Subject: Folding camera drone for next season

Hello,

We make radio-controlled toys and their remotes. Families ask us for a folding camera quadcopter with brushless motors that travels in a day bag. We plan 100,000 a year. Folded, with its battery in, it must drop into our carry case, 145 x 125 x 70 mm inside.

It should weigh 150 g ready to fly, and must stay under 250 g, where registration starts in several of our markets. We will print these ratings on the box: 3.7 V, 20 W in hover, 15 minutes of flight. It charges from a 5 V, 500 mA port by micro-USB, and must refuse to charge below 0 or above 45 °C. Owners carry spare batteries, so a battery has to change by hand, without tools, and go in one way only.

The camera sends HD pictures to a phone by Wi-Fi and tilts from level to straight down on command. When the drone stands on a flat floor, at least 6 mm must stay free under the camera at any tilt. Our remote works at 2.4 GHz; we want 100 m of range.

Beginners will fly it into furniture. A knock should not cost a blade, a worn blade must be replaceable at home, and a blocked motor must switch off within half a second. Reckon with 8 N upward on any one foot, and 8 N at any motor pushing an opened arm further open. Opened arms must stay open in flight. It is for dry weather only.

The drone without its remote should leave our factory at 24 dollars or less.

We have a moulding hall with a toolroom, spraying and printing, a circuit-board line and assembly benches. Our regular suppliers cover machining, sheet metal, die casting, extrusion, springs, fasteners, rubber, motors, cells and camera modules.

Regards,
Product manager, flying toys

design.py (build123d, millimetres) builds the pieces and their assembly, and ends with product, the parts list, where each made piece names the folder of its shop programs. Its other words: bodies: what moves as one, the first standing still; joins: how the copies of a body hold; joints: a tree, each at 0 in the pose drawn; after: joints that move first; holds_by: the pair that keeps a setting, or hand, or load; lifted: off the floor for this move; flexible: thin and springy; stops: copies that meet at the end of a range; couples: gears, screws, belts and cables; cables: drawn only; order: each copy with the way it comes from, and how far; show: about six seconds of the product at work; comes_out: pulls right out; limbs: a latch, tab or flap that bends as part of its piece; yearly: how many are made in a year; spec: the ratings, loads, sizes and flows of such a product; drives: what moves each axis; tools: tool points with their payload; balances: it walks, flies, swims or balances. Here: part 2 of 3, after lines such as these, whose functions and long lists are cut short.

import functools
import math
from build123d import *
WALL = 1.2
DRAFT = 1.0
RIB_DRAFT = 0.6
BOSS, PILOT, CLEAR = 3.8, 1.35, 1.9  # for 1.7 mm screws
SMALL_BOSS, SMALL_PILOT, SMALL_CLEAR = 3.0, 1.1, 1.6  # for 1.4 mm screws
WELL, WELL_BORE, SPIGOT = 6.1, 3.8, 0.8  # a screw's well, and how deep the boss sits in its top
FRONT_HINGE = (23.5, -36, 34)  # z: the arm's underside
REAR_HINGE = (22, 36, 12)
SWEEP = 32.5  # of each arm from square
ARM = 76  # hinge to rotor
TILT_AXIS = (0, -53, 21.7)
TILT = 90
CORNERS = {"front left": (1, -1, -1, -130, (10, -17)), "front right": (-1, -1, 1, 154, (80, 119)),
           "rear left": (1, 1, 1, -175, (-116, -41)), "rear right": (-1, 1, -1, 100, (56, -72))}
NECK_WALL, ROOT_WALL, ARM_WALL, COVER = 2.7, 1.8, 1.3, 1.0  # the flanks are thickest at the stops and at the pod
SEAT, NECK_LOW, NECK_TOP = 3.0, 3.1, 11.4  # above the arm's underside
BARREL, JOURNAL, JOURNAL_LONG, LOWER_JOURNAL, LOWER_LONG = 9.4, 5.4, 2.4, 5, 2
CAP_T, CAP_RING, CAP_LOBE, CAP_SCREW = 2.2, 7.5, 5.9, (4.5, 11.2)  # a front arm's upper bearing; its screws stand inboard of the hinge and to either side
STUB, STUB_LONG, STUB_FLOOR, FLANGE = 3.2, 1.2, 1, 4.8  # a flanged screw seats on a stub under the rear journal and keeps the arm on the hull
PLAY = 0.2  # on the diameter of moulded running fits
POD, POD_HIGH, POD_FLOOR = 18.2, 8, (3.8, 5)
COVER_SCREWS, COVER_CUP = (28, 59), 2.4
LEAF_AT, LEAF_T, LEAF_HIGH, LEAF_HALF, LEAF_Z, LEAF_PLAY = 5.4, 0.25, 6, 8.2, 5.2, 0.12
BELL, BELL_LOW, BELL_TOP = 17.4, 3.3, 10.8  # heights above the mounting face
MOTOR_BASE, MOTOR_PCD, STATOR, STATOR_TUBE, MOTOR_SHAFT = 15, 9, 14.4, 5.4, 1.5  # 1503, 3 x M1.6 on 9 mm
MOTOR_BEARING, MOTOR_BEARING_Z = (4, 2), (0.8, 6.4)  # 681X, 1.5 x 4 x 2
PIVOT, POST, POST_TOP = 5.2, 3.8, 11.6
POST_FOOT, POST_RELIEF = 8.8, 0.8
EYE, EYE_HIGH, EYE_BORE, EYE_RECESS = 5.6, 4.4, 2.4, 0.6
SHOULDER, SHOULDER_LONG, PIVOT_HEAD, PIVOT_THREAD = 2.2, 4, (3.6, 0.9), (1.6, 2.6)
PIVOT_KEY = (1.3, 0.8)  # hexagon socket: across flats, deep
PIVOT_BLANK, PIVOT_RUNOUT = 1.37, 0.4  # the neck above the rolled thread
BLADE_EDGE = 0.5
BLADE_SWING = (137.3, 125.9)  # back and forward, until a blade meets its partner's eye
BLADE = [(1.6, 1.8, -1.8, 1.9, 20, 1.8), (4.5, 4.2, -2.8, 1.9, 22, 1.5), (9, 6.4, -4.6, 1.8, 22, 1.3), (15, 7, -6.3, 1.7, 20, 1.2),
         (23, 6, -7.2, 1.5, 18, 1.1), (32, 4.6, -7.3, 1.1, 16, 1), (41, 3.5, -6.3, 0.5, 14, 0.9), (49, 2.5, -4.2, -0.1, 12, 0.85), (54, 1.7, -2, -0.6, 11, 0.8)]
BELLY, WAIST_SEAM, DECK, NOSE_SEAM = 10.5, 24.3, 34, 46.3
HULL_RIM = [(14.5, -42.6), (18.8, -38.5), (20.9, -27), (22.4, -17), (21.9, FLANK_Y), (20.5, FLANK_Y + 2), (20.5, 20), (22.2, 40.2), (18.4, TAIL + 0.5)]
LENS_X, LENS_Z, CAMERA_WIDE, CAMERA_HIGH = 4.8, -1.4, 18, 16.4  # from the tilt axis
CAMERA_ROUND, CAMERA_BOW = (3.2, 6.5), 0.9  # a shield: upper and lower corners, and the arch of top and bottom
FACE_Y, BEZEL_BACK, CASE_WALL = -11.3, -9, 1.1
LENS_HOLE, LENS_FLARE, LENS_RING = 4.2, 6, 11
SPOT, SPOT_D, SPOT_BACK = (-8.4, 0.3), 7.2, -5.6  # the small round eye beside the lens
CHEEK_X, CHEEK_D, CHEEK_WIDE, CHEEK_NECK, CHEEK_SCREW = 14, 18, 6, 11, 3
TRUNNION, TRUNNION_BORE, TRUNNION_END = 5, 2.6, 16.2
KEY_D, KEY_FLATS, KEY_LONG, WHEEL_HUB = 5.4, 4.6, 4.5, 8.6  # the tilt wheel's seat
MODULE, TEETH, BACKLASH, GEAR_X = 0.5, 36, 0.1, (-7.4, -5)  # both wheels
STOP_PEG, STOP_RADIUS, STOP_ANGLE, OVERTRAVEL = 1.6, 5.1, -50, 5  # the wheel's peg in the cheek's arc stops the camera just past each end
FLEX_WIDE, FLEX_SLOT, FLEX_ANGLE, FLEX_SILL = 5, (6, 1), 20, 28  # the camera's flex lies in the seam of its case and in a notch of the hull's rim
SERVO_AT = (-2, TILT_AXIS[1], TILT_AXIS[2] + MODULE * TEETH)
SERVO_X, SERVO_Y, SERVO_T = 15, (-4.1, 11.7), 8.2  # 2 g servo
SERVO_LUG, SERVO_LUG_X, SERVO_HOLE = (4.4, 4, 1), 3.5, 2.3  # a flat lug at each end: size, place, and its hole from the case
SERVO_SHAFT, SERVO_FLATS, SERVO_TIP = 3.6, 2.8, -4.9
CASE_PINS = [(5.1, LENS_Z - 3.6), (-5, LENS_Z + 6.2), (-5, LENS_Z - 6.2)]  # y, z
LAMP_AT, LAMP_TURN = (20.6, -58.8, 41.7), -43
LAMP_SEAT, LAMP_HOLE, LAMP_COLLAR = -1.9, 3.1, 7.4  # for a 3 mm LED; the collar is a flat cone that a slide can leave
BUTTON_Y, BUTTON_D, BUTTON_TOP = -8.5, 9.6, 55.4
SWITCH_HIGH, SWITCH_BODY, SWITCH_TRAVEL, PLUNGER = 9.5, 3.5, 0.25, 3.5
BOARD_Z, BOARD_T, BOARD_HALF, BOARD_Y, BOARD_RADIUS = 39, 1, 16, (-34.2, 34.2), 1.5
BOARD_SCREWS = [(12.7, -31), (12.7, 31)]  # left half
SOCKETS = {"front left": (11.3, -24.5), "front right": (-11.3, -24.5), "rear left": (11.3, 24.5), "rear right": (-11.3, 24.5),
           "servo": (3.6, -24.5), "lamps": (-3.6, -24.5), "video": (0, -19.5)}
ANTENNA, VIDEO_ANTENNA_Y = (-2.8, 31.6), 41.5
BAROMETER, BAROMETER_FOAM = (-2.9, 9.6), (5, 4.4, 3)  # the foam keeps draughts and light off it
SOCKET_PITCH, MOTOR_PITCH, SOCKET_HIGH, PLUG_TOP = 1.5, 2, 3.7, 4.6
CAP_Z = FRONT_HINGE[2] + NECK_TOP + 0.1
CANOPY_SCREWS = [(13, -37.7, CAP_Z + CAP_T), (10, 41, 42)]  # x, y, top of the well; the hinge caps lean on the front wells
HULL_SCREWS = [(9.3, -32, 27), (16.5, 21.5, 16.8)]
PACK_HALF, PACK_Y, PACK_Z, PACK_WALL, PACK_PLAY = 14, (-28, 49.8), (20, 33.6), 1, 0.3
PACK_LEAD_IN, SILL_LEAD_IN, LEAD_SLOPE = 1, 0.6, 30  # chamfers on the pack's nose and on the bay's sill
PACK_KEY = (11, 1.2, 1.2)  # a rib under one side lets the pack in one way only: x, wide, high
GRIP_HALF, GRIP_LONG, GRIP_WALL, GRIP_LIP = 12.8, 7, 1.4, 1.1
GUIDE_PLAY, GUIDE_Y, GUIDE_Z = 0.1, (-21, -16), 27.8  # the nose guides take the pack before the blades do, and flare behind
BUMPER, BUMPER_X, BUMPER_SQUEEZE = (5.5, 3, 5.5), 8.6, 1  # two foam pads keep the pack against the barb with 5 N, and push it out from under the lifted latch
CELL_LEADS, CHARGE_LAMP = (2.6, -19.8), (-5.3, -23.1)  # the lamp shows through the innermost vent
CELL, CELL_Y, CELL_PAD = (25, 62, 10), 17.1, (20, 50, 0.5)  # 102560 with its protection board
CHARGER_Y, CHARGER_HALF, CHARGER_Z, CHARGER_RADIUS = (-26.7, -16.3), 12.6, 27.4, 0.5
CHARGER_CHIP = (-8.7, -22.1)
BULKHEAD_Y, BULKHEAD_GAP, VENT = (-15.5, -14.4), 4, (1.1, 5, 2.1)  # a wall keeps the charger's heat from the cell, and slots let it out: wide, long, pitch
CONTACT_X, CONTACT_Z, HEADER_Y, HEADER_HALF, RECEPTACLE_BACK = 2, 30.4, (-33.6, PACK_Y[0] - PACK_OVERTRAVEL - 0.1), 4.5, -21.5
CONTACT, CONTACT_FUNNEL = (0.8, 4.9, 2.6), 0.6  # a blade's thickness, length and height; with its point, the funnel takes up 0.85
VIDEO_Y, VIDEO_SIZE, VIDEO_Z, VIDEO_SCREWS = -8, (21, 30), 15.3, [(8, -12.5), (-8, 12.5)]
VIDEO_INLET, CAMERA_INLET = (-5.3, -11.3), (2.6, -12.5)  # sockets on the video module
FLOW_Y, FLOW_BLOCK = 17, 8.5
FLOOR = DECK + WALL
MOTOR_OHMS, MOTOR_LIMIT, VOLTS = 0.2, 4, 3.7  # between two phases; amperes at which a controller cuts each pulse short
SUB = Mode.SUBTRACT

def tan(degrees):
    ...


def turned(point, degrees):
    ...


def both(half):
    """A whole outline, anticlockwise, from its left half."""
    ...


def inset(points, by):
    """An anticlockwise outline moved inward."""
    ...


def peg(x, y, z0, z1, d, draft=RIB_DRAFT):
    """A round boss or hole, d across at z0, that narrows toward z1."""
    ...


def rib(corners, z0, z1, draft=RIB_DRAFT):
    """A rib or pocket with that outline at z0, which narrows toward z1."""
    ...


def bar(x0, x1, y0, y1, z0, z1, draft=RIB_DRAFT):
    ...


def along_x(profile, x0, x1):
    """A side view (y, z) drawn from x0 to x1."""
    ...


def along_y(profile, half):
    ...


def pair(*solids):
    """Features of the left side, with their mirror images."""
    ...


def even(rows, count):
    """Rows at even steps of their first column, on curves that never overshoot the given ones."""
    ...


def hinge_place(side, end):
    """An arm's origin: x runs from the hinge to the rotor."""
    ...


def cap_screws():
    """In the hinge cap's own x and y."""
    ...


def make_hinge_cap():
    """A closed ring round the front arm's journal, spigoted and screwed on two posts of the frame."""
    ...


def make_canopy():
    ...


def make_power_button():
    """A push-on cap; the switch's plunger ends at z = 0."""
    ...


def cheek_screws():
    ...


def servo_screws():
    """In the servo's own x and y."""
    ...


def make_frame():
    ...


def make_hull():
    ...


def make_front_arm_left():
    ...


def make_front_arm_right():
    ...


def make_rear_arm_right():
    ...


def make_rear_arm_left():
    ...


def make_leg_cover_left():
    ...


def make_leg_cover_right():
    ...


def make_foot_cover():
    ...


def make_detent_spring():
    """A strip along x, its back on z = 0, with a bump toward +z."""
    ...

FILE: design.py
# ================================================================ blades
@functools.cache
def make_blade_a():
    """For the rotors that turn anticlockwise; the pivot is the z axis."""
    sections = []
    for x, lead, trail, z, pitch, thick in even(BLADE, 15):
        def spot(part, up):
            y = lead + (trail - lead) * part
            return Vector(x, y, z + y * tan(pitch) + up)
        edge = BLADE_EDGE / 2
        upper = [spot(0, edge), spot(0.15, edge + 0.7 * (thick - BLADE_EDGE)), spot(0.4, thick - edge), spot(0.7, edge + 0.65 * (thick - BLADE_EDGE)), spot(1, edge)]
        lower = [upper[-1], spot(1, -edge), spot(0, -edge), upper[0]]
        sections.append(Wire([Edge.make_spline(upper, parameters=[0, 0.15, 0.4, 0.7, 1]), *(Edge.make_line(a, b) for a, b in zip(lower, lower[1:]))]))
    with BuildPart() as blade:
        Cylinder(EYE / 2, EYE_HIGH, align=(Align.CENTER, Align.CENTER, Align.MIN))
        chamfer(blade.edges().filter_by(GeomType.CIRCLE), 0.25)
        add(Solid.make_loft(sections))
        with Locations((0, 0, EYE_HIGH)):
            CounterBoreHole(EYE_BORE / 2, PIVOT_HEAD[0] / 2 + 0.15, EYE_RECESS)
    return blade.part


@functools.cache
def make_blade_b():
    return mirror(make_blade_a(), about=Plane.XZ)


@functools.cache
def make_blade_screw():
    """Its shoulder seats on the motor's post, at z = 0."""
    (head, high), (thread, long) = PIVOT_HEAD, PIVOT_THREAD
    top = SHOULDER_LONG + high
    with BuildPart() as screw:
        with BuildSketch(Plane.XZ):
            Polygon((0, -long), (thread / 2 - 0.2, -long), (thread / 2, 0.2 - long), (thread / 2, -PIVOT_RUNOUT), (PIVOT_BLANK / 2, -PIVOT_RUNOUT), (PIVOT_BLANK / 2, 0),
                    (SHOULDER / 2, 0), (SHOULDER / 2, SHOULDER_LONG), (head / 2, SHOULDER_LONG), (head / 2, top - 0.2), (head / 2 - 0.2, top), (0, top), align=None)
        revolve(axis=Axis.Z)
        with BuildSketch(Plane.XY.offset(top)):
            RegularPolygon(PIVOT_KEY[0] / 2, 6, major_radius=False)
        extrude(amount=-PIVOT_KEY[1], mode=SUB)
    return screw.part


# ================================================================ camera; origin on the tilt axis
CASE_SIDE = LENS_X - CAMERA_WIDE / 2


def camera_outline(by):
    """The camera seen from the front, on Plane.XZ."""
    w, h = CAMERA_WIDE / 2 - by, CAMERA_HIGH / 2 - by
    arch = (CAMERA_WIDE / 2) ** 2 / (2 * CAMERA_BOW) - by
    side = h - arch + math.sqrt(arch ** 2 - w ** 2)
    with BuildSketch(Plane.XZ) as outline:
        with BuildLine():
            for s in (1, -1):
                ThreePointArc((-w, s * side), (0, s * h), (w, s * side))
                Line((s * w, -side), (s * w, side))
        make_face()
        fillet([v for v in outline.vertices() if v.Y > 0], CAMERA_ROUND[0] - by)
        fillet([v for v in outline.vertices() if v.Y < 0], CAMERA_ROUND[1] - by)
    return outline.sketch.face().translate((LENS_X, 0, LENS_Z))


def camera_body(by):
    """A shield toward the bezel, round at the back."""
    upper = camera_outline(by - 0.1).split(Plane.XY.offset(LENS_Z), Keep.TOP)
    back = Solid.revolve(upper, 180, Axis((0, 0, LENS_Z), (-1, 0, 0))).fuse(bar(-20, 20, -20, 0, -20, 20, 0))
    return Solid.extrude(Pos(0, BEZEL_BACK - by, 0) * camera_outline(by), (0, 2 * CAMERA_HIGH, 0)) & back


def flex_place():
    """In the middle of the case's round back, y toward the slot."""
    return Location((LENS_X, 0, LENS_Z), (FLEX_ANGLE, 0, 0))


def flex_slot():
    wide, high = FLEX_SLOT
    return bar(-wide / 2, wide / 2, CAMERA_HIGH / 2 - 2, CAMERA_HIGH / 2 + 0.5, -high / 2, high / 2, 0).moved(flex_place())


def axle(x0, x1, d, y=0, z=0, draft=0):
    return peg(0, 0, x0, x1, d, draft).moved(Location((0, y, z), (0, 90, 0)))


def keyed(x0, x1, d, flats, draft=0):
    """A round seat along x with two flats."""
    return axle(x0, x1, d, draft=draft) & bar(-flats / 2, flats / 2, -d, d, x0, x1, draft).moved(Rot(0, 90, 0))


def camera_case(side):
    end = LENS_X + side * CAMERA_WIDE / 2
    with BuildPart() as case:
        add(camera_body(0))
        add([camera_body(CASE_WALL), flex_slot()], mode=SUB)
        split(bisect_by=Plane.YZ.offset(LENS_X), keep=Keep.TOP if side > 0 else Keep.BOTTOM)
        add([axle(LENS_X, LENS_X + side * (CAMERA_WIDE / 2 - 0.7), 3.2, y, z, -RIB_DRAFT) & camera_body(CASE_WALL / 2) for y, z in CASE_PINS])
        if side > 0:
            add([axle(end - 0.5, TRUNNION_END, TRUNNION), *(axle(LENS_X + 0.1, LENS_X - 1.8, 1.1, y, z) for y, z in CASE_PINS)])
            chamfer(case.faces().sort_by(Axis.X)[-1].edges(), 0.3)
            add(axle(end - 3, TRUNNION_END - 1, TRUNNION_BORE), mode=SUB)
        else:
            add(keyed(end + 0.5, end - KEY_LONG, KEY_D, KEY_FLATS, RIB_DRAFT))
            add([axle(end + 2, end - KEY_LONG, TRUNNION_BORE, draft=RIB_DRAFT), *(axle(LENS_X, LENS_X - 3, 1.2, y, z) for y, z in CASE_PINS)], mode=SUB)
    return case.part


@functools.cache
def make_camera_case_left():
    return camera_case(1)


@functools.cache
def make_camera_case_right():
    return camera_case(-1)


def barrel(x, z, y0, y1, d, draft=0):
    """A round feature along the line of sight."""
    return peg(0, 0, y0, y1, d, draft).moved(Location((x, 0, z), (-90, 0, 0)))


@functools.cache
def make_camera_bezel():
    front, back = Pos(0, FACE_Y, 0), Pos(0, BEZEL_BACK, 0)
    with BuildPart() as bezel:
        extrude(back * camera_outline(0), amount=BEZEL_BACK - FACE_Y, dir=(0, -1, 0))
        chamfer(bezel.faces().sort_by(Axis.Y)[0].edges(), 0.4)
        extrude(back * camera_outline(CASE_WALL + 0.1), amount=1, dir=(0, 1, 0))  # spigot in the case
        extrude(Pos(0, 1, 0) * back * camera_outline(CASE_WALL + 1.05), amount=1.7, dir=(0, -1, 0), mode=SUB)
        extrude(front * camera_outline(1.4), amount=0.5, dir=(0, 1, 0), mode=SUB)  # sunken field inside the rim
        add([barrel(LENS_X, LENS_Z, FACE_Y + 0.6, FACE_Y - 0.1, LENS_RING + 0.4, 20), barrel(LENS_X, LENS_Z, BEZEL_BACK - 0.8, BEZEL_BACK + 1.2, 9.2),
             barrel(*SPOT, BEZEL_BACK, FACE_Y + 0.2, SPOT_D, 3), barrel(*SPOT, BEZEL_BACK, SPOT_BACK, SPOT_D, DRAFT),
             bar(SPOT[0] + 2.4, CASE_SIDE + 0.9, FACE_Y + 0.5, BEZEL_BACK, SPOT[1] - 2.3, SPOT[1] + 2.1, 0)])
        near, far = FLOW_BLOCK / 2 + 0.02, BEZEL_BACK + 3.1  # two jaws take the module's square block and keep the horizon level
        jaw = [(near, BEZEL_BACK - 0.8), (near + 1.1, BEZEL_BACK - 0.8), (near + 1, far), (near + 0.35, far), (near, far - 0.5)]
        add([s.moved(Pos(LENS_X, 0, 0)) for s in pair(rib(jaw, LENS_Z - 3, LENS_Z + 3, 0))])
        add([barrel(LENS_X, LENS_Z, FACE_Y - 0.2, FACE_Y + 0.45, LENS_RING - 1.8, 30), barrel(LENS_X, LENS_Z, FACE_Y, BEZEL_BACK, LENS_HOLE),
             barrel(LENS_X, LENS_Z, FACE_Y + 0.3, FACE_Y + 1.3, LENS_FLARE + 0.3, 50),  # clears the lens's 110 degrees
             barrel(LENS_X, LENS_Z, BEZEL_BACK + 1.3, BEZEL_BACK - 0.7, 7.2), barrel(*SPOT, FACE_Y + 0.1, FACE_Y + 0.6, 4, 45), barrel(*SPOT, SPOT_BACK, FACE_Y + 1.6, SPOT_D - 2.2, DRAFT)], mode=SUB)
    return bezel.part


def gear_face(first, last, hub=None):
    """Involute teeth first to last about z; tooth 0 points along x."""
    pitch = MODULE * TEETH / 2
    base, tip, root = pitch * math.cos(math.radians(20)), pitch + MODULE, pitch - 1.25 * MODULE

    def half(r):
        pressure = math.acos(min(base / r, 1))
        return math.degrees((math.pi * MODULE / 2 - BACKLASH / 2) / (2 * pitch) + tan(20) - math.radians(20) - math.tan(pressure) + pressure)
    radii, step, edges = [root, pitch - 0.3, pitch + 0.1, tip], 360 / TEETH, []
    for k in range(first, last + 1):
        rise, fall = ([turned((r, 0), k * step + s * half(r)) for r in radii] for s in (-1, 1))
        edges += [Edge.make_spline([Vector(p) for p in rise]), Edge.make_line(rise[-1], fall[-1]), Edge.make_spline([Vector(p) for p in fall[::-1]])]
        if k < last or not hub:
            edges.append(Edge.make_line(fall[0], turned((root, 0), (k + 1) * step - half(root))))
    if hub:
        ends = [turned((root, 0), last * step + half(root)), turned((hub, 0), last * step + 30), turned((hub, 0), first * step - 30), turned((root, 0), first * step - half(root))]
        edges += [Edge.make_line(a, b) for a, b in zip(ends, ends[1:])]
    return Face(Wire(edges))


@functools.cache
def make_tilt_wheel():
    """A toothed sector whose hub is the camera's right trunnion."""
    with BuildPart() as wheel:
        extrude(Plane.YZ.offset(GEAR_X[0]) * gear_face(-2, 11, 3.5), amount=GEAR_X[1] - GEAR_X[0], dir=(1, 0, 0))
        add([axle(GEAR_X[0] + 0.5, CASE_SIDE, WHEEL_HUB), axle(GEAR_X[0] + 0.5, 0.2 - CHEEK_X, WHEEL_HUB - 0.2, draft=DRAFT), axle(0.3 - CHEEK_X, -TRUNNION_END, TRUNNION)])
        chamfer(wheel.faces().sort_by(Axis.X)[0].edges(), 0.3)
        root, hub, end = GEAR_X[1], 0.2 - CHEEK_X, -CHEEK_X - CASE_WALL
        stop = [peg(0, STOP_RADIUS, root, end, STOP_PEG + 2 * (root - end) * tan(RIB_DRAFT)), bar(-STOP_PEG / 2, STOP_PEG / 2, KEY_D / 2 + 0.6, STOP_RADIUS, root, hub)]
        add([s.moved(Rot(STOP_ANGLE, 0, 0) * Rot(0, 90, 0)) for s in stop])
        add([keyed(CASE_SIDE + 0.5, 1.5 - CHEEK_X, KEY_D + 0.1, KEY_FLATS + 0.1, RIB_DRAFT), axle(2 - CHEEK_X, -TRUNNION_END, TRUNNION_BORE)], mode=SUB)
    return wheel.part


@functools.cache
def make_tilt_pinion():
    """Origin on the servo's axis, at its case."""
    x0, x1 = (x - SERVO_AT[0] for x in GEAR_X)
    with BuildPart() as pinion:
        extrude(Plane.YZ.offset(x0) * gear_face(0, TEETH - 1).rotate(Axis.Z, 180 / TEETH), amount=x1 - x0, dir=(1, 0, 0))
        add(axle(x1 + 0.1, x1 - 1, 14, draft=5), mode=SUB)
        add([axle(x0 + 0.5, -1.5, 6), axle(x0 + 0.5, SERVO_TIP - 1, 6)])
        add([keyed(-1.4, SERVO_TIP, SERVO_SHAFT + 0.05, SERVO_FLATS + 0.05), axle(0, -8, SMALL_CLEAR)], mode=SUB)
    return pinion.part


CHEEK_TOP = DECK - TILT_AXIS[2]


def cheek_outline(by, top=CHEEK_TOP):
    with BuildSketch(Plane.YZ) as outline:
        Circle(CHEEK_D / 2 - by)
        Rectangle(CHEEK_NECK - 2 * by, top, align=(Align.CENTER, Align.MIN))
    return outline.sketch.face()


def cheek_body(by, x0, x1, top):
    lean = (x1 - x0) * tan(DRAFT)
    return Solid.make_loft([(Pos(x0, 0, 0) * cheek_outline(by + lean, top - (lean if by else 0))).outer_wire(), (Pos(x1, 0, 0) * cheek_outline(by, top)).outer_wire()], ruled=True)


def cheek_pilot():
    return peg(CHEEK_SCREW, 0, CHEEK_TOP, CHEEK_TOP - 4.4, PILOT, 0)


@functools.cache
def make_cheek():
    """Origin on the tilt axis, at the face toward the camera."""
    with BuildPart() as cheek:
        add(cheek_body(0, 0, CHEEK_WIDE, CHEEK_TOP))
        add(cheek_body(CASE_WALL, CASE_WALL, CHEEK_WIDE, CHEEK_TOP - CASE_WALL), mode=SUB)
        add([axle(0.5, 2.1, TRUNNION + 2.4), bar(-CHEEK_TOP + 0.5, -CHEEK_TOP + 5.2, -BOSS / 2, BOSS / 2, 0.5, CHEEK_SCREW + 1.8).moved(Rot(0, 90, 0))])
        add([axle(-1, 3, TRUNNION + PLAY), axle(-0.1, 0.3, TRUNNION + 1, draft=45), cheek_pilot()], mode=SUB)
        with BuildSketch(Plane.YZ):  # for the stop peg
            with BuildLine():
                arc = CenterArc((0, 0), STOP_RADIUS, 180 - STOP_ANGLE - TILT - OVERTRAVEL + 1.5, TILT + 2 * OVERTRAVEL - 3)
            SlotArc(arc, STOP_PEG + 0.3)
        extrude(amount=CASE_WALL + 0.1, mode=SUB)
    return cheek.part


@functools.cache
def make_cheek_cap():
    r, x = CHEEK_D / 2, CHEEK_WIDE
    with BuildPart() as cap:
        extrude(Pos(x, 0, 0) * cheek_outline(0), amount=1, dir=(1, 0, 0))
        with BuildSketch():  # the ring round the dished middle, and the lip
            Polygon((x + 1, 5), (x + 1, r - 0.4), (x + 1.7, r - 1.6), (x + 1.7, 5.9), align=None)
            Polygon((x, r - 2.2), (x, r - CASE_WALL - 0.1), (x - 0.7, r - CASE_WALL - 0.1), (x - 1, r - CASE_WALL - 0.4), (x - 1, r - 2.2), align=None)
        revolve(axis=Axis.X)
    return cap.part


# ================================================================ battery
LID_Z = PACK_Z[1] - PACK_WALL
PACK_DRAFT = 0.7


def pack_outline():
    """From above, with the nose's corners chamfered."""
    return both([(PACK_HALF - PACK_LEAD_IN, PACK_Y[0]), (PACK_HALF, PACK_Y[0] + PACK_LEAD_IN / tan(LEAD_SLOPE)), (PACK_HALF, PACK_Y[1])])


def pack_body(by, z0, z1):
    """Narrowing from the lid down, and chamfered under the nose."""
    y, z = PACK_Y[0] + PACK_LEAD_IN / tan(LEAD_SLOPE), PACK_Z[0] + by / math.cos(math.radians(LEAD_SLOPE))
    chin = along_x([(y + 3, z - 3 * tan(LEAD_SLOPE)), (y - 3, z + 3 * tan(LEAD_SLOPE)), (y - 3, z - 3)], -20, 20)
    return rib(inset(pack_outline(), by), z1, z0, PACK_DRAFT).cut(chin)


def pack_windows():
    z, y = CHARGER_Z + BOARD_T, sum(CHARGER_Y) / 2
    return [bar(-HEADER_HALF - 0.1, HEADER_HALF + 0.1, PACK_Y[0] - 2, PACK_Y[0] + 1.15, z - 0.1, LID_Z + 1, -DRAFT),
            bar(PACK_HALF - 1.15, PACK_HALF + 2, y - 4.2, y + 4.2, z - 0.4, LID_Z + 1, -DRAFT)]  # micro-USB


def grip_pocket():
    """Between the grips, where a fingertip gets under the latch."""
    return bar(GRIP_WALL - GRIP_HALF, GRIP_HALF - GRIP_WALL, PACK_Y[1], PACK_Y[1] + GRIP_LONG + 1, LID_Z, PACK_Z[0] + PACK_WALL, PACK_DRAFT)


def charger_vents(z):
    wide, long, pitch = VENT
    with BuildSketch(Plane.XY.offset(z)) as slots:
        with Locations((CHARGE_LAMP[0] - 1.5 * pitch, CHARGER_CHIP[1])), GridLocations(pitch, 0, 4, 1):
            SlotOverall(long, wide, rotation=90)
    return slots.sketch


@functools.cache
def make_battery_case():
    floor, tail = PACK_Z[0] + PACK_WALL, PACK_Y[1] + GRIP_LONG
    key_x, key_wide, key_high = PACK_KEY
    grips = [(GRIP_HALF, PACK_Y[1] - 0.6), (GRIP_HALF, tail - 1.8), (GRIP_HALF + GRIP_LIP, tail - 1.4), (GRIP_HALF + GRIP_LIP, tail)]
    with BuildPart() as case:
        add([pack_body(0, PACK_Z[0], LID_Z), rib(both(grips), LID_Z, PACK_Z[0], PACK_DRAFT)])
        add(bar(key_x - key_wide / 2, key_x + key_wide / 2, PACK_Y[0] + PACK_LEAD_IN / tan(LEAD_SLOPE), tail - 0.3, PACK_Z[0] + 0.2, PACK_Z[0] - key_high, DRAFT))
        add([pack_body(PACK_WALL, floor, LID_Z), grip_pocket()], mode=SUB)
        add(pair(bar(BULKHEAD_GAP, PACK_HALF - 0.6, *BULKHEAD_Y, LID_Z - 0.6, floor - 0.1, -RIB_DRAFT),
                 bar(CHARGER_HALF - 2, PACK_HALF - 0.6, CHARGER_Y[1] - 0.8, BULKHEAD_Y[0] + 0.3, CHARGER_Z, floor - 0.1, -RIB_DRAFT),
                 bar(CHARGER_HALF - 2, PACK_HALF - 0.6, CHARGER_Y[0] - 0.6, CHARGER_Y[0] + 0.7, CHARGER_Z, floor - 0.1, -RIB_DRAFT) & pack_body(PACK_WALL / 2, floor - 0.5, LID_Z)))
        add(pack_windows(), mode=SUB)
        extrude(charger_vents(PACK_Z[0]), amount=PACK_WALL, mode=SUB)
    return case.part


@functools.cache
def make_battery_lid():
    with BuildPart() as lid:
        add(rib(pack_outline(), LID_Z, PACK_Z[1], 0))
        add(along_x([(PACK_Y[0], PACK_Z[1] - SILL_LEAD_IN + 0.05), (PACK_Y[0] + SILL_LEAD_IN / tan(LEAD_SLOPE), PACK_Z[1] + 0.05), (PACK_Y[0], PACK_Z[1] + 0.05)], -20, 20), mode=SUB)
        with BuildSketch(Plane.XY.offset(LID_Z)):  # lip that locates it for welding
            with Locations((0, (BULKHEAD_Y[0] + PACK_Y[1] - PACK_WALL) / 2)):
                Rectangle(2 * (PACK_HALF - PACK_WALL) - 0.1, PACK_Y[1] - PACK_WALL - BULKHEAD_Y[0] - 0.1)
                Rectangle(2 * (PACK_HALF - PACK_WALL) - 1.9, PACK_Y[1] - PACK_WALL - BULKHEAD_Y[0] - 1.9, mode=SUB)
        extrude(amount=-0.5)
        add([peg(x, CHARGER_Y[1] - 1.1, LID_Z + 0.1, CHARGER_Z + BOARD_T, 1.6, DRAFT) for x in (-11.5, 5.3)])  # hold the charge board down
        add(bar(-HEADER_HALF, HEADER_HALF, RECEPTACLE_BACK + 0.1, RECEPTACLE_BACK + 1.1, LID_Z + 0.1, CONTACT_Z - 0.6))  # takes the push of the blades, so that the board never bears on the cell
        extrude(charger_vents(LID_Z), amount=PACK_WALL, mode=SUB)
    return lid.part


# ================================================================ boards; underside at z = 0
def board_screws():
    return [(s * x, y) for x, y in BOARD_SCREWS for s in (1, -1)]


@functools.cache
def make_flight_board():
    with BuildPart() as board:
        with BuildSketch():
            with Locations((0, sum(BOARD_Y) / 2)):
                RectangleRounded(2 * BOARD_HALF, BOARD_Y[1] - BOARD_Y[0], BOARD_RADIUS)
            with Locations(*board_screws()):
                Circle(1, mode=SUB)
            with Locations(ANTENNA):
                Circle(0.35, mode=SUB)
        extrude(amount=BOARD_T)
    return board.part


@functools.cache
def make_charge_board():
    with BuildPart() as board:
        with BuildSketch():
            with Locations((0, sum(CHARGER_Y) / 2)):
                RectangleRounded(2 * CHARGER_HALF, CHARGER_Y[1] - CHARGER_Y[0], CHARGER_RADIUS)
        extrude(amount=BOARD_T)
    return board.part


# ================================================================ bought parts
UP = (Align.CENTER, Align.CENTER, Align.MIN)


def make_motor_base():
    with BuildPart() as base:
        Cylinder(MOTOR_BASE / 2, 2.2, align=UP)
        Cylinder(STATOR_TUBE / 2, MOTOR_BEARING_Z[1] + MOTOR_BEARING[1], align=UP)
        with PolarLocations(MOTOR_PCD / 2, 3):
            Cylinder(0.8, 6, mode=SUB)
        with PolarLocations(MOTOR_BASE / 2, 3, 60):
            Cylinder(3, 6, mode=SUB)
        Cylinder(1.5, 20, mode=SUB)
        add([peg(0, 0, 0, MOTOR_BEARING_Z[0] + MOTOR_BEARING[1], MOTOR_BEARING[0], 0), peg(0, 0, MOTOR_BEARING_Z[1], 12, MOTOR_BEARING[0], 0)], mode=SUB)
    return base.part


def make_motor_bearing():
    with BuildPart() as bearing:
        Cylinder(MOTOR_BEARING[0] / 2, MOTOR_BEARING[1], align=UP)
        Cylinder(MOTOR_SHAFT / 2 + 0.02, 6, mode=SUB)
    return bearing.part


def make_motor_stator():
    with BuildPart() as stator:
        with BuildSketch(Plane.XY.offset(4.8)):  # nine teeth, 3 mm of laminations
            Circle(STATOR / 2)
            with PolarLocations(STATOR / 2 - 1.2, 9, 20):
                Rectangle(3.4, 0.8, mode=SUB)
        extrude(amount=3)
        with BuildSketch(Plane.XY.offset(4.1)):  # coils
            with PolarLocations(5, 9):
                RectangleRounded(3, 2.2, 0.6)
        extrude(amount=4.4)
        Cylinder(STATOR_TUBE / 2, 20, mode=SUB)
    return stator.part


def make_motor_bell():
    with BuildPart() as bell:
        with Locations((0, 0, BELL_LOW)):
            Cylinder(BELL / 2, BELL_TOP - BELL_LOW, align=UP)
        chamfer(bell.edges().group_by(Axis.Z)[-1], 0.4)
        add(peg(0, 0, 0, BELL_TOP - 1, BELL - 1, 0), mode=SUB)
        with BuildSketch(Plane.XY.offset(BELL_TOP)):  # windows between six spokes
            Circle(BELL / 2 - 1.1)
            Circle(2.3, mode=SUB)
            Rectangle(BELL, 2.6, mode=SUB)
            for angle in (60, 120):
                Rectangle(BELL, 1.1, rotation=angle, mode=SUB)
        extrude(amount=-2, mode=SUB)
        add([peg(0, 0, 0.1, BELL_TOP + 0.4, MOTOR_SHAFT, 0), peg(0, 0, 0.3, MOTOR_BEARING_Z[0] - 0.05, 2.6, 0), peg(0, 0, 8.5, BELL_TOP, 2.6, 0),
             *(peg(s * PIVOT, 0, POST_FOOT, POST_TOP, POST, 0) for s in (1, -1))])
        with Locations((0, 0, POST_TOP)), GridLocations(2 * PIVOT, 0, 2, 1):
            CounterBoreHole(PIVOT_THREAD[0] / 2, PIVOT_THREAD[0] / 2 + 0.05, POST_RELIEF, POST_TOP - POST_FOOT)
    return bell.part


def make_motor_magnets():
    """A bonded ring with twelve poles."""
    with BuildPart() as magnets:
        with BuildSketch(Plane.XY.offset(4.3)):
            Circle(BELL / 2 - 0.5)
            Circle(STATOR / 2 + 0.2, mode=SUB)
        extrude(amount=4)
    return magnets.part


def make_servo_case():
    with BuildPart() as case:
        add([bar(0, SERVO_X, *SERVO_Y, -SERVO_T / 2, SERVO_T / 2, 0), axle(0.5, -1.2, 7)])
        with Locations((SERVO_LUG_X, sum(SERVO_Y) / 2, 0)):
            Box(SERVO_LUG[0], SERVO_Y[1] - SERVO_Y[0] + 2 * SERVO_LUG[1], SERVO_LUG[2])
        add([axle(-1.2, 2, SERVO_SHAFT + 0.1), *(peg(x, y, -1, 1, SMALL_CLEAR, 0) for x, y in servo_screws())], mode=SUB)
    return case.part


def make_servo_output():
    with BuildPart() as output:
        add([axle(1.95, -1.4, SERVO_SHAFT), keyed(-1.3, SERVO_TIP, SERVO_SHAFT, SERVO_FLATS)])
        add(axle(SERVO_TIP, -0.5, SMALL_PILOT), mode=SUB)
    return output.part


def make_camera_module():
    """Looks along z; the front of its lens barrel is at z = 0."""
    with BuildPart() as module:
        add([peg(0, 0, 0, -2.5, 7, 0), bar(-FLOW_BLOCK / 2, FLOW_BLOCK / 2, -FLOW_BLOCK / 2, FLOW_BLOCK / 2, -2, -5.2, 0), bar(-4.6, 4.6, -4.3, 4.3, -5.2, -6, 0)])
        add(peg(0, 0, 0, -0.5, 3.4, 40), mode=SUB)
    return module.part


def make_flow_camera():
    with BuildPart() as module:
        add([peg(0, 0, -0.6, 0.5, 4.4, 0), bar(-FLOW_BLOCK / 2, FLOW_BLOCK / 2, -FLOW_BLOCK / 2, FLOW_BLOCK / 2, 0, 3.4, 0), bar(-6, 6, -6, 6, 3.4, 4.2, 0)])
    return module.part


def video_inlet():
    """The video module's power socket lies on its back and opens toward the nose."""
    return Location((*VIDEO_INLET, 0.8 + 1.75), (90, 0, 0))


def make_video_module():
    (x, y), socket = CAMERA_INLET, video_inlet() * make_socket(4)
    with BuildPart() as module:
        Box(*VIDEO_SIZE, 0.8, align=UP)
        add([bar(-7, 7, -8, 6, 0.8, 2.6, 0), bar(-3, 5, 11, 14.5, 0.8, 2.4, 0), bar(x - 3.5, x + 3.5, y - 1.5, y + 1.5, 0.8, 1.8, 0), socket])  # shield can and sockets
        add([bar(x - 3, x + 3, y - 1, y + 1, 1.1, 2, 0), bar(x + 2, x + 4, y, y + 0.6, 1.1, 2, 0)], mode=SUB)
        with Locations(*VIDEO_SCREWS):
            Hole(SMALL_CLEAR / 2)
    return module.part


def make_camera_plug():
    """On the end of the camera's flex, under its stiffener; the socket's top is at z = 0."""
    with BuildPart() as plug:
        add([bar(-3.5, 3.5, -1.8, 1.8, 0, 0.4, 0), bar(-3.01, 3.01, -1.01, 1.01, -0.7, 0, 0), bar(2, 3.4, 0.1, 0.5, -0.7, 0, 0)])
    return plug.part


def make_radio_antenna():
    """A quarter wave of stiff wire; its foot goes through the flight board at z = 0."""
    with BuildPart() as antenna:
        with BuildLine(Plane.YZ) as wire:
            FilletPolyline((0, -BOARD_T - 0.5), (0, 6), (-25, 6), radius=2)
        with BuildSketch(Plane.XY.offset(-BOARD_T - 0.5)):
            Circle(0.3)
        sweep(path=wire.line)
    return antenna.part


def make_video_antenna():
    with BuildPart() as antenna:
        Box(15, 5, 0.2, align=UP)
        Box(3, 2, 1.4, align=UP)  # the lead's solder joint
    return antenna.part


def make_cell():
    with BuildPart() as cell:
        Box(*CELL, align=UP)
        fillet(cell.edges().filter_by(Axis.Y), 2)
    return cell.part


def make_pad(size):
    with BuildPart() as pad:
        Box(*size, align=UP)
    return pad.part


def make_barometer_foam():
    with BuildPart() as cap:
        Box(*BAROMETER_FOAM, align=UP)
        Box(3, 3, 1.5, align=UP, mode=SUB)
    return cap.part


def make_battery_header():
    """Hangs under the flight board, with two blades toward the battery."""
    # here and on the sockets, the solder tails in the boards' holes are left out
    (thick, long, high), face = CONTACT, HEADER_Y[1]
    tip = face + long
    plan = [(CONTACT_X + s * x, y) for s in (1, -1) for x, y in ((thick / 2, face - 1), (thick / 2, tip - 0.8), (thick / 2 - 0.25, tip))[::s]]
    side = [(y, CONTACT_Z + s * z) for s in (1, -1) for y, z in ((face - 1, high / 2), (tip - 1, high / 2), (tip, high / 2 - 0.6))[::s]]
    with BuildPart() as header:
        add(bar(-HEADER_HALF, HEADER_HALF, *HEADER_Y, CONTACT_Z - 2, BOARD_Z, 0))
        add(pair(rib(plan, CONTACT_Z - high, CONTACT_Z + high, 0) & along_x(side, 0, HEADER_HALF)))
    return header.part


def make_battery_receptacle():
    (thick, long, high), face = CONTACT, PACK_Y[0] + 0.1
    half = thick / 2 + 0.02
    slot = [(CONTACT_X + s * x, y) for s in (1, -1) for x, y in ((half + CONTACT_FUNNEL, face), (half, face + CONTACT_FUNNEL / tan(LEAD_SLOPE)), (half, face + long))[::s]]
    with BuildPart() as receptacle:
        add(bar(-HEADER_HALF, HEADER_HALF, face, RECEPTACLE_BACK, CHARGER_Z + BOARD_T, LID_Z - 0.1, 0))
        add(pair(rib(slot, CONTACT_Z - high / 2 - 0.3, CONTACT_Z + high / 2 + 0.3, 0)), mode=SUB)
    return receptacle.part


def make_socket(ways=3, pitch=SOCKET_PITCH):
    long = (ways + 1) * pitch
    with BuildPart() as socket:
        Box(long, 3.5, SOCKET_HIGH, align=UP)
        add([bar(0.5 - long / 2, long / 2 - 0.5, -1.2, 1.2, 1, 5, 0), bar(-0.6, 0.6, 1, 2, 1, 5, 0)], mode=SUB)  # with its keyway
    return socket.part


def make_plug(ways=3, pitch=SOCKET_PITCH):
    long = (ways + 1) * pitch
    with BuildPart() as plug:
        add([bar(0.49 - long / 2, long / 2 - 0.49, -1.21, 1.21, 1, PLUG_TOP, 0), bar(-0.5, 0.5, 1, 1.7, 1, PLUG_TOP, 0)])
    return plug.part


def make_switch_body():
    leg = [(2.7, 1), (2.7, 1.3), (3.7, 1.3), (3.7, 0.3), (4.5, 0.3), (4.5, 0), (3.4, 0), (3.4, 1)]
    with BuildPart() as body:
        Box(6, 6, SWITCH_BODY - 0.4, align=UP)
        with Locations((0, 0, SWITCH_BODY - 0.2)):
            Box(5.7, 5.7, 0.4)  # the steel cover
        with Locations((0, 0, SWITCH_BODY + 0.1)), GridLocations(4.56, 4.56, 2, 2):
            Cylinder(0.42, 0.2)  # the pegs that rivet it on
        with Locations((0, 0, SWITCH_BODY)):
            Cylinder(1.85, 2.6, mode=SUB)
        add(pair(*(along_y(leg, 0.35).moved(Pos(0, y, 0)) for y in (-2.25, 2.25))))
    return body.part


def make_switch_plunger():
    with BuildPart() as plunger:
        add(peg(0, 0, SWITCH_BODY - 0.8, SWITCH_HIGH, PLUNGER, 0))
        chamfer(plunger.faces().sort_by(Axis.Z)[-1].edges(), 0.15)
    return plunger.part


def make_lamp():
    with BuildPart() as lamp:
        add([peg(0, 0, 0, 1, 3.8, 0), peg(0, 0, 1, 3.66, 3, 0)])
        with Locations((0, 0, 3.66)):
            Sphere(1.5)
        with Locations((1.25, 0, -2), (-1.25, 0, -2)):
            Box(0.5, 0.5, 4)
    return lamp.part


def make_screw(d, long, head, high, point=True, flange=0):
    """A pan head with a cross recess; it bears on z = 0."""
    with BuildPart() as screw:
        Cylinder(head / 2, high, align=UP)
        fillet(screw.edges().group_by(Axis.Z)[-1], 0.4 * high)
        if flange:
            Cylinder(flange / 2, 0.4, align=UP)
        add(peg(0, 0, 0, -long, d, 0))
        chamfer(screw.edges().group_by(Axis.Z)[0], (0.3 if point else 0.12) * d)
        with Locations((0, 0, high)):
            Box(0.55 * head, 0.14 * head, high, mode=SUB)
            Box(0.14 * head, 0.55 * head, high, mode=SUB)
    return screw.part


# ================================================================ places
ARMS = {name: hinge_place(side, end) for name, (side, end, *_) in CORNERS.items()}
MOTORS = {name: place * Pos(ARM, 0, POD_FLOOR[1]) for name, place in ARMS.items()}
ROTORS = {name: Location(MOTORS[name].position, (0, 0, CORNERS[name][3])) for name in CORNERS}
PIVOTS = {(name, k): ROTORS[name] * Rot(0, 0, 180 * k) * Pos(PIVOT, 0, POST_TOP) for name in CORNERS for k in (0, 1)}
BLADES = {(name, k): place * Location((0, 0, 0.05), (0, 0, CORNERS[name][4][k])) for (name, k), place in PIVOTS.items()}
CAMERA, SERVO, BOARD_TOP = Pos(TILT_AXIS), Pos(SERVO_AT), BOARD_Z + BOARD_T
CHEEKS = [CAMERA * Rot(0, 0, turn) * Pos(CHEEK_X, 0, 0) for turn in (0, 180)]

LAMPS = [Location((s * LAMP_AT[0], *LAMP_AT[1:]), (0, 0, -90 + s * (90 + LAMP_TURN))) * Rot(0, 90, 0) * Pos(0, 0, LAMP_SEAT - 1.04) for s in (1, -1)]
CAPS = [Location((s * FRONT_HINGE[0], FRONT_HINGE[1], CAP_Z), (0, 0, 90 - 90 * s)) for s in (1, -1)]
MOTOR_SOCKETS = [Location((*SOCKETS[name], BOARD_TOP), (0, 0, 90 - 90 * side)) for name, (side, *_) in CORNERS.items()]  # pin 1 inboard
VIDEO = Pos(0, VIDEO_Y, VIDEO_Z)
FLIP = Rot(180, 0, 0)


def leaf_place(name):
    side, end, *_ = CORNERS[name]
    x, y, z = FRONT_HINGE if end < 0 else REAR_HINGE
    return Location(Plane((side * (x - LEAF_AT - LEAF_T), y, z + LEAF_Z + LEAF_HIGH / 2), x_dir=(0, 1, 0), z_dir=(side, 0, 0)))


if __name__ == "__main__":
    long_screw, short_screw = make_screw(1.7, 6, 3.2, 1.4), make_screw(1.7, 5, 3.2, 1.4)
    small_screw, motor_screw = make_screw(1.4, 4, 2.7, 1.15), make_screw(1.6, 3, 3.2, 1.3, False)
    base, bearing, stator, bell, magnets = make_motor_base(), make_motor_bearing(), make_motor_stator(), make_motor_bell(), make_motor_magnets()
    socket, plug, lamp = make_socket(), make_plug(), make_lamp()
    motor_socket, motor_plug, pivot_screw = make_socket(3, MOTOR_PITCH), make_plug(3, MOTOR_PITCH), make_screw(1.7, 5, 3, 1.3, flange=FLANGE)
    three_way = [Pos(*SOCKETS[name], BOARD_TOP) for name in ("servo", "lamps")]
    assembly = Compound(children=[
        Location() * make_frame(),  # Frame-1
        Location() * make_canopy(),  # Canopy-1
        Location() * make_hull(),  # Hull-1
        ARMS["front left"] * make_front_arm_left(),  # Front arm left-1
        ARMS["front right"] * make_front_arm_right(),  # Front arm right-1
        ARMS["rear left"] * make_rear_arm_left(),  # Rear arm left-1
        ARMS["rear right"] * make_rear_arm_right(),  # Rear arm right-1
        ARMS["front left"] * make_leg_cover_left(),  # Leg cover left-1
        ARMS["front right"] * make_leg_cover_right(),  # Leg cover right-1
        *[ARMS[name] * make_foot_cover() for name in ("rear left", "rear right")],  # Foot cover
        *[leaf_place(name) * make_detent_spring() for name in CORNERS],  # Detent spring
        *[place * make_hinge_cap() for place in CAPS],  # Hinge cap
        *[place * Pos(x, y, CAP_T) * long_screw for place in CAPS for x, y in cap_screws()],  # Cap screw
        *[ARMS[name] * Pos(0, 0, NECK_LOW - LOWER_LONG - STUB_LONG) * FLIP * pivot_screw for name in ("rear left", "rear right")],  # Pivot screw
        *[place * base for place in MOTORS.values()],  # Motor base
        *[place * stator for place in MOTORS.values()],  # Motor stator
        *[place * Pos(0, 0, z) * bearing for place in MOTORS.values() for z in MOTOR_BEARING_Z],  # Motor bearing
        *[place * bell for place in ROTORS.values()],  # Motor bell
        *[place * magnets for place in ROTORS.values()],  # Motor magnets
        *[place * Rot(0, 0, a) * Pos(MOTOR_PCD / 2, 0, POD_FLOOR[0] - POD_FLOOR[1]) * FLIP * motor_screw for place in MOTORS.values() for a in (0, 120, 240)],  # Motor screw
        *[ARMS[name] * Pos(x, 0, COVER_CUP - COVER) * FLIP * small_screw for name in CORNERS for x in COVER_SCREWS],  # Cover screw
        *[place * make_blade_a() for (name, k), place in BLADES.items() if CORNERS[name][2] > 0],  # Blade A
        *[place * make_blade_b() for (name, k), place in BLADES.items() if CORNERS[name][2] < 0],  # Blade B
        *[place * make_blade_screw() for place in PIVOTS.values()],  # Blade screw
        CAMERA * make_camera_case_left(),  # Camera case left-1
        CAMERA * make_camera_case_right(),  # Camera case right-1
        CAMERA * make_camera_bezel(),  # Camera bezel-1
        CAMERA * Location((LENS_X, BEZEL_BACK - 0.7, LENS_Z), (90, 0, 0)) * make_camera_module(),  # Camera module-1
        CAMERA * make_tilt_wheel(),  # Tilt wheel-1
        *[place * make_cheek() for place in CHEEKS],  # Cheek
        *[place * make_cheek_cap() for place in CHEEKS],  # Cheek cap
        *[Pos(x, y, FLOOR) * short_screw for x, y in cheek_screws()],  # Cheek screw
        SERVO * make_servo_case(),  # Servo case-1
        SERVO * make_servo_output(),  # Servo output-1
        *[SERVO * Pos(x, y, SERVO_LUG[2] / 2) * small_screw for x, y in servo_screws()],  # Servo screw
        SERVO * make_tilt_pinion(),  # Tilt pinion-1
        SERVO * Location((SERVO_TIP - 1, 0, 0), (0, -90, 0)) * small_screw,  # Pinion screw-1
        *[place * lamp for place in LAMPS],  # Nose lamp
        Pos(0, 0, BOARD_Z) * make_flight_board(),  # Flight board-1
        *[Pos(x, y, BOARD_TOP) * short_screw for x, y in board_screws()],  # Board screw
        Pos(*BAROMETER, BOARD_TOP) * make_barometer_foam(),  # Barometer foam-1
        Location() * make_battery_header(),  # Battery header-1
        *[place * motor_socket for place in MOTOR_SOCKETS],  # Motor socket
        *[place * motor_plug for place in MOTOR_SOCKETS],  # Motor plug
        *[place * socket for place in three_way],  # Socket
        *[place * plug for place in three_way],  # Plug
        Pos(*SOCKETS["video"], BOARD_TOP) * make_socket(4),  # Video socket-1
        *[place * make_plug(4) for place in (Pos(*SOCKETS["video"], BOARD_TOP), VIDEO * video_inlet())],  # Video plug
        Location((0, BUTTON_Y, BOARD_TOP), (0, 0, 90)) * make_switch_body(),  # Power switch-1
        Location((0, BUTTON_Y, BOARD_TOP), (0, 0, 90)) * make_switch_plunger(),  # Switch plunger-1
        Pos(0, BUTTON_Y, BOARD_TOP + SWITCH_HIGH) * make_power_button(),  # Power button-1
        VIDEO * make_video_module(),  # Video module-1
        VIDEO * Pos(*CAMERA_INLET, 1.8) * make_camera_plug(),  # Camera plug-1
        *[Pos(x, VIDEO_Y + y, VIDEO_Z + 0.8) * small_screw for x, y in VIDEO_SCREWS],  # Module screw
        Pos(*ANTENNA, BOARD_TOP) * make_radio_antenna(),  # Radio antenna-1
        Pos(0, VIDEO_ANTENNA_Y, BELLY + WALL) * make_video_antenna(),  # Video antenna-1
        Pos(0, FLOW_Y, BELLY + WALL) * make_flow_camera(),  # Flow camera-1
        *[Pos(s * x, y, top - SPIGOT - WALL) * FLIP * long_screw for x, y, top in CANOPY_SCREWS + HULL_SCREWS for s in (1, -1)],  # Shell screw
        *[Pos(s * BUMPER_X, PACK_Y[0] + BUMPER_SQUEEZE - BUMPER[1] / 2, GUIDE_Z + 0.2) * make_pad(BUMPER) for s in (1, -1)],  # Battery bumper
        Location() * make_battery_case(),  # Battery case-1
        Location() * make_battery_lid(),  # Battery lid-1
        Pos(0, CELL_Y, PACK_Z[0] + PACK_WALL) * make_pad(CELL_PAD),  # Cell pad-1
        Pos(0, CELL_Y, PACK_Z[0] + PACK_WALL + CELL_PAD[2]) * make_cell(),  # Cell-1
        Pos(0, 0, CHARGER_Z) * make_charge_board(),  # Charge board-1
        Location() * make_battery_receptacle(),  # Battery receptacle-1
    ])


# ================================================================ the product
def spot(place, x=0, y=0, z=0):
    return [round(v, 3) for v in (place * Pos(x, y, z)).position]


def copies(name, *numbers):
    return [f"{name}-{n}" for n in numbers]


def run(d, finish, *corners):
    """A cable through (body, point) corners, which are rounded to a little over three diameters."""
    points, through = [Vector(p) for _, p in corners], []
    legs = [b - a for a, b in zip(points, points[1:])]
    ways = [leg.normalized() for leg in legs]
    backs = [0, *(3.1 * d * tan(a.get_angle(b) / 2) for a, b in zip(ways, ways[1:])), 0]
    for k, (leg, way) in enumerate(zip(legs, ways)):
        share = min(1, leg.length / max(backs[k] + backs[k + 1], 0.01))
        ends = [(corners[k][0], points[k] + way * backs[k] * share), (corners[k + 1][0], points[k + 1] - way * backs[k + 1] * share)]
        through += [[body, [round(v, 2) for v in p], [round(v, 3) for v in way]] for body, p in (ends if (ends[0][1] - ends[1][1]).length > 0.3 else ends[k == len(legs) - 1:][:1])]
    return {"d": d, "finish": finish, "through": through}


def into_plug(name, pin, height):
    x, y = SOCKETS[name]
    return [("body", (x + pin * (MOTOR_PITCH if name in CORNERS else SOCKET_PITCH), y, z)) for z in (height, BOARD_TOP + PLUG_TOP)]


def motor_lead(name, k):
    """One phase, from the stator along the arm and up through the journal; k is -1, 0 or 1 for red, black and white, on pins 1, 2 and 3 of every plug."""
    side, end, *_ = CORNERS[name]
    x, y, z = FRONT_HINGE if end < 0 else REAR_HINGE
    (near, far), aside = COVER_SCREWS, -2.1 * side * end
    inside = [(ARM - 5.9, 0.9 * k, 9.1), (ARM - 5.9, 0.9 * k, 5.4), (far + 6.5, 0.9 * k, 5.3 + 0.4 * k), (far + 2.5, aside, 5.3 + 0.9 * k), (near - 2.5, aside, 5.9 + 0.9 * k),
              (near - 7, 0.9 * k, 7.6 + 0.5 * k), (0, 0.9 * k, 7.6)]
    if end < 0:
        beyond = [("body", (side * (x + 0.6 * k), y + 0.65 * k, 51)), *into_plug(name, side * k, 50.4)]
    else:
        beyond = [("body", (side * (x + 0.7 * k), y - 0.55 * k, 28.4)), ("body", (side * (17.6 + 0.3 * k), 32.2 + 0.85 * k, 31)), ("body", (side * (17.6 + 0.3 * k), 32 + 0.85 * k, 48)), *into_plug(name, side * k, 48)]
    return run(0.8, ("red", "black", "white")[k + 1] + " FEP", *((f"{name} arm", spot(ARMS[name], *p)) for p in inside), *beyond)


def lamp_lead(k, leg):
    side = (1, -1)[k]
    return run(0.6, ("red pvc", "black pvc")[leg < 0], ("body", spot(LAMPS[k], 1.25 * leg, 0, -4)), ("body", spot(LAMPS[k], 1.25 * leg, 0, -5.4)), ("body", (side * (14 + 0.4 * leg), -48, 47 + 0.4 * leg)),
               ("body", (side * 8.5, -42, 50 + 0.4 * leg)), *into_plug("lamps", 0.2 * side if leg > 0 else side, 50.5 + 0.4 * leg))


def camera_flex():
    """Out of the case's back and over the hull's sill; its folds feed the tilt, and let the hull lie 50 mm off while it is plugged."""
    (x, y), front = CAMERA_INLET, HULL_RIM[0][1]
    inside = [spot(CAMERA, LENS_X, BEZEL_BACK + 5.3, LENS_Z), spot(CAMERA * flex_place()), spot(CAMERA * flex_place(), y=CAMERA_HIGH / 2 + 1.1)]
    folds = [(LENS_X, front - 0.9, FLEX_SILL + 3), (LENS_X, front + 2.6, FLEX_SILL + 3), (LENS_X, front + 2.6, 13.5), (LENS_X, front + 4.6, 13.5), (x, front + 4.6, 32), (x, front + 6.6, 32),
             (x, front + 6.6, VIDEO_Z + 2), (x, VIDEO_Y + y - 1.8, VIDEO_Z + 2)]
    return run(0.2, "amber polyimide", *(("camera", p) for p in inside), *(("body", p) for p in folds))


def swing(name, k):
    back, forward = BLADE_SWING[::CORNERS[name][2]]
    return [round(end - CORNERS[name][4][k], 1) for end in (-back, forward)]


def stowed(name):
    """Rotor and blades turned so that both blades lie back along the arm."""
    side, end, sense, hub, folds = CORNERS[name]
    first = math.copysign(90, folds[0])
    along = 90 - side * (90 - end * SWEEP) + 180 - side * end * 20
    return {f"{name} rotor": sense * (along - first - hub) % 360, f"{name} blade 1": first - folds[0], f"{name} blade 2": -first - folds[1]}


NUMBER = {name: k + 1 for k, name in enumerate(CORNERS)}
ARM_COPY = {"front left": "Front arm left-1", "front right": "Front arm right-1", "rear left": "Rear arm left-1", "rear right": "Rear arm right-1"}
COVER_COPY = {"front left": "Leg cover left-1", "front right": "Leg cover right-1", "rear left": "Foot cover-1", "rear right": "Foot cover-2"}
BLADE_COPY = {"front left": copies("Blade B", 1, 2), "front right": copies("Blade A", 1, 2), "rear left": copies("Blade A", 3, 4), "rear right": copies("Blade B", 3, 4)}
STATOR_COPIES = {name: [f"Motor base-{n}", f"Motor stator-{n}", *copies("Motor bearing", 2 * n - 1, 2 * n)] for name, n in NUMBER.items()}
ROTOR_COPIES = {name: [f"Motor bell-{n}", f"Motor magnets-{n}"] for name, n in NUMBER.items()}
SOCKET_COPIES = [*copies("Motor socket", 1, 2, 3, 4), *copies("Socket", 1, 2), "Video socket-1"]
PLUG_COPIES = [*copies("Motor plug", 1, 2, 3, 4), *copies("Plug", 1, 2), "Video plug-1"]
FRONT, REAR = list(CORNERS)[:2], list(CORNERS)[2:]
MOTOR = f"brushless outrunner motor 1503, 4300 KV, {MOTOR_OHMS} ohm, {VOLTS} V 3.3 A, {MOTOR_LIMIT} A for 10 s, with two M1.6 blade posts and 26 AWG FEP leads"
SERVO_NAME = "digital servo 2 g, 3.7 V, 0.02 N m, with two flat lugs, potentiometer and lead"
SWITCH = "tactile switch 6 x 6 x 9.5, surface mount, 1.6 N"
BLACK = "#16161b plastic"
ABOVE, BELOW = [0, 0, 1], [0, 0, -1]


def moulded(name, material="ABS", finish=BLACK):
    return {name: {"folder": name.lower().replace(" ", "_"), "material": material, "finish": finish}}


def bought(name, material, finish, grams, **more):
    return {"bought": name, "material": material, "finish": finish, "grams": grams, **more}


def put(what, way, travel):
    return {"put": [what] if isinstance(what, str) else what, "from": way, "travel": travel}


def arm_steps(name):
    n = NUMBER[name]
    return {"group": name, "steps": [{"put": [ARM_COPY[name]]}, put(STATOR_COPIES[name] + ROTOR_COPIES[name], ABOVE, 12), put(copies("Motor screw", 3 * n - 2, 3 * n - 1, 3 * n), BELOW, 10),
                                     put(COVER_COPY[name], BELOW, 14), put(copies("Cover screw", 2 * n - 1, 2 * n), BELOW, 8)]}


SPIN = {f"{name} blade {k + 1}": -CORNERS[name][4][k] for name in CORNERS for k in (0, 1)}
STOW = {joint: value + (2160 if joint.endswith("rotor") else 0) for name in CORNERS for joint, value in stowed(name).items()}

product = {
    "name": "Folding brushless camera quadcopter",
    "yearly": 100000,
    "pieces": {
        **{k: v for name in ("Frame", "Canopy", "Hull", "Front arm left", "Front arm right", "Rear arm left", "Rear arm right", "Leg cover left", "Leg cover right", "Foot cover",
                             "Camera case left", "Camera case right", "Tilt wheel", "Cheek", "Cheek cap", "Hinge cap", "Power button", "Battery case", "Battery lid") for k, v in moulded(name).items()},
        **moulded("Blade A", "PA6", "#33343f plastic"), **moulded("Blade B", "PA6", "#33343f plastic"),
        **moulded("Camera bezel", finish="silver paint"), **moulded("Tilt pinion", "acetal (POM)"),
        "Blade screw": {"folder": "blade_screw", "material": "cold-heading steel C10C", "finish": "nickel",
                        "threads": [{"male": True, "d": PIVOT_THREAD[0], "pitch": 0.35, "from": [0, 0, -PIVOT_THREAD[1]], "to": [0, 0, -PIVOT_RUNOUT]}]},
        "Detent spring": {"folder": "detent_spring", "material": "stainless spring steel 301", "finish": "stainless steel", "flexible": True},
        "Flight board": {"folder": "flight_board", "material": "FR4", "finish": "green"},
        "Charge board": {"folder": "charge_board", "material": "FR4", "finish": "green"},
        "Motor base": bought(MOTOR, "aluminium", "black anodised", 0.9, threads=[
            {"male": False, "d": 1.6, "pitch": 0.35, "from": [*turned((MOTOR_PCD / 2, 0), a), 0], "to": [*turned((MOTOR_PCD / 2, 0), a), 2.2]} for a in (0, 120, 240)]),
        "Motor stator": bought(MOTOR, "copper on silicon steel", "copper", 3.3),
        "Motor bearing": bought(MOTOR, "steel", "steel", 0.12),
        "Motor bell": bought(MOTOR, "aluminium and steel", "#e6dfc4 anodised aluminium", 2.1, threads=[
            {"male": False, "d": PIVOT_THREAD[0], "pitch": 0.35, "from": [s * PIVOT, 0, POST_TOP - POST_RELIEF], "to": [s * PIVOT, 0, POST_FOOT]} for s in (1, -1)]),
        "Motor magnets": bought(MOTOR, "NdFeB", "nickel", 1.1),
        "Motor screw": {"bought": "ISO7045 M1.6x3"},
        **{name: {"bought": f"TAPPING {size}", "finish": "blackened steel"} for name, size in (("Cover screw", "1.4x4"), ("Pinion screw", "1.4x4"), ("Module screw", "1.4x4"), ("Servo screw", "1.4x4"),
                                                                                             ("Cheek screw", "1.7x5"), ("Board screw", "1.7x5"), ("Shell screw", "1.7x6"), ("Cap screw", "1.7x6"))},
        "Pivot screw": bought("flange-head tapping screw 1.7 x 5, flange 4.8", "steel", "blackened steel", 0.16, threads=[{"male": True, "d": 1.7, "pitch": -0.6, "from": [0, 0, 0], "to": [0, 0, -5]}]),
        "Camera module": bought(f"HD camera module 8.5 x 8.5, 110 degree lens, with a flex {FLEX_WIDE} wide and 90 long", "glass and plastic", "#1b2028 glass", 0.6),
        "Camera plug": bought("board-to-board plug, 0.4 mm pitch, 24 way, keyed", "LCP and phosphor bronze", "black plastic", 0.03),
        "Flow camera": bought("optical flow camera module 12 x 12, with flex", "glass and plastic", "black plastic", 0.6),
        "Video module": bought("Wi-Fi video module 21 x 30, 3.7 V 0.9 W, two camera inputs", "FR4 and tinplate", "tin", 2.6),
        "Video antenna": bought("self-adhesive 2.4 GHz flex antenna 15 x 5, with coaxial lead", "copper on polyimide", "black plastic", 0.1),
        "Radio antenna": bought("2.4 GHz wire antenna, 0.6 x 31", "copper", "tin", 0.08),
        "Servo case": bought(SERVO_NAME, "ABS", "dark blue plastic", 1.9),
        "Servo output": bought(SERVO_NAME, "acetal (POM)", "white plastic", 0.1),
        "Battery bumper": bought("self-adhesive microcellular foam pad 5.5 x 5.5 x 3, 80 kPa", "foam", "black foam", 0.03),
        "Barometer foam": bought("open-cell foam cap 5 x 4.4 x 3", "foam", "black foam", 0.01),
        "Nose lamp": {"bought": "LED 3", "finish": "clear"},
        "Battery header": bought("blade header, 2 pole, 4 mm pitch, right angle, pointed blades, 20 A", "PA6 and brass", "black plastic", 0.9),
        "Battery receptacle": bought("blade receptacle, 2 pole, 4 mm pitch, funnelled, 20 A", "PA6 and phosphor bronze", "black plastic", 0.5),
        "Motor socket": bought("wire-to-board socket, 2 mm pitch, 3 way, keyed, 5 A", "PA6", "white plastic", 0.14),
        "Motor plug": bought("crimp plug, 2 mm pitch, 3 way, keyed, 5 A", "PA6", "white plastic", 0.11),
        "Socket": bought("wire-to-board socket, 1.5 mm pitch, 3 way, keyed, 3.5 A", "PA6", "white plastic", 0.1),
        "Plug": bought("crimp plug, 1.5 mm pitch, 3 way, keyed, 3.5 A", "PA6", "white plastic", 0.08),
        "Video socket": bought("wire-to-board socket, 1.5 mm pitch, 4 way, keyed, 3.5 A", "PA6", "white plastic", 0.13),
        "Video plug": bought("crimp plug, 1.5 mm pitch, 4 way, keyed, 3.5 A", "PA6", "white plastic", 0.1),
        "Power switch": bought(SWITCH, "PA6", "black plastic", 0.25),
        "Switch plunger": bought(SWITCH, "acetal (POM)", "grey plastic", 0.09),
        "Cell": bought("lithium polymer pouch cell 102560, 3.7 V, 1600 mAh, 15 C, with protection board and 10 k thermistor on a third lead", "foil pouch, lithium polymer", "silver foil", 32),
        "Cell pad": bought("double-sided foam tape 20 x 50 x 0.5", "foam", "white foam", 0.1),
    },
    "bodies": {
        "body": ["Frame-1"],
        **{f"{name} arm": [ARM_COPY[name], COVER_COPY[name], *STATOR_COPIES[name], *copies("Motor screw", 3 * n - 2, 3 * n - 1, 3 * n), *copies("Cover screw", 2 * n - 1, 2 * n),
                           *copies("Pivot screw", n - 2) * (name in REAR)] for name, n in NUMBER.items()},
        **{f"{name} rotor": ROTOR_COPIES[name] + copies("Blade screw", 2 * n - 1, 2 * n) for name, n in NUMBER.items()},
        **{f"{name} blade {k + 1}": [BLADE_COPY[name][k]] for name, k in PIVOTS},
        "camera": ["Camera case left-1", "Camera case right-1", "Camera bezel-1", "Camera module-1", "Tilt wheel-1"],
        "pinion": ["Tilt pinion-1", "Servo output-1", "Pinion screw-1"],
        "button": ["Power button-1", "Switch plunger-1"],
        "battery": ["Battery case-1", "Battery lid-1", "Cell-1", "Cell pad-1", "Charge board-1", "Battery receptacle-1"],
    },
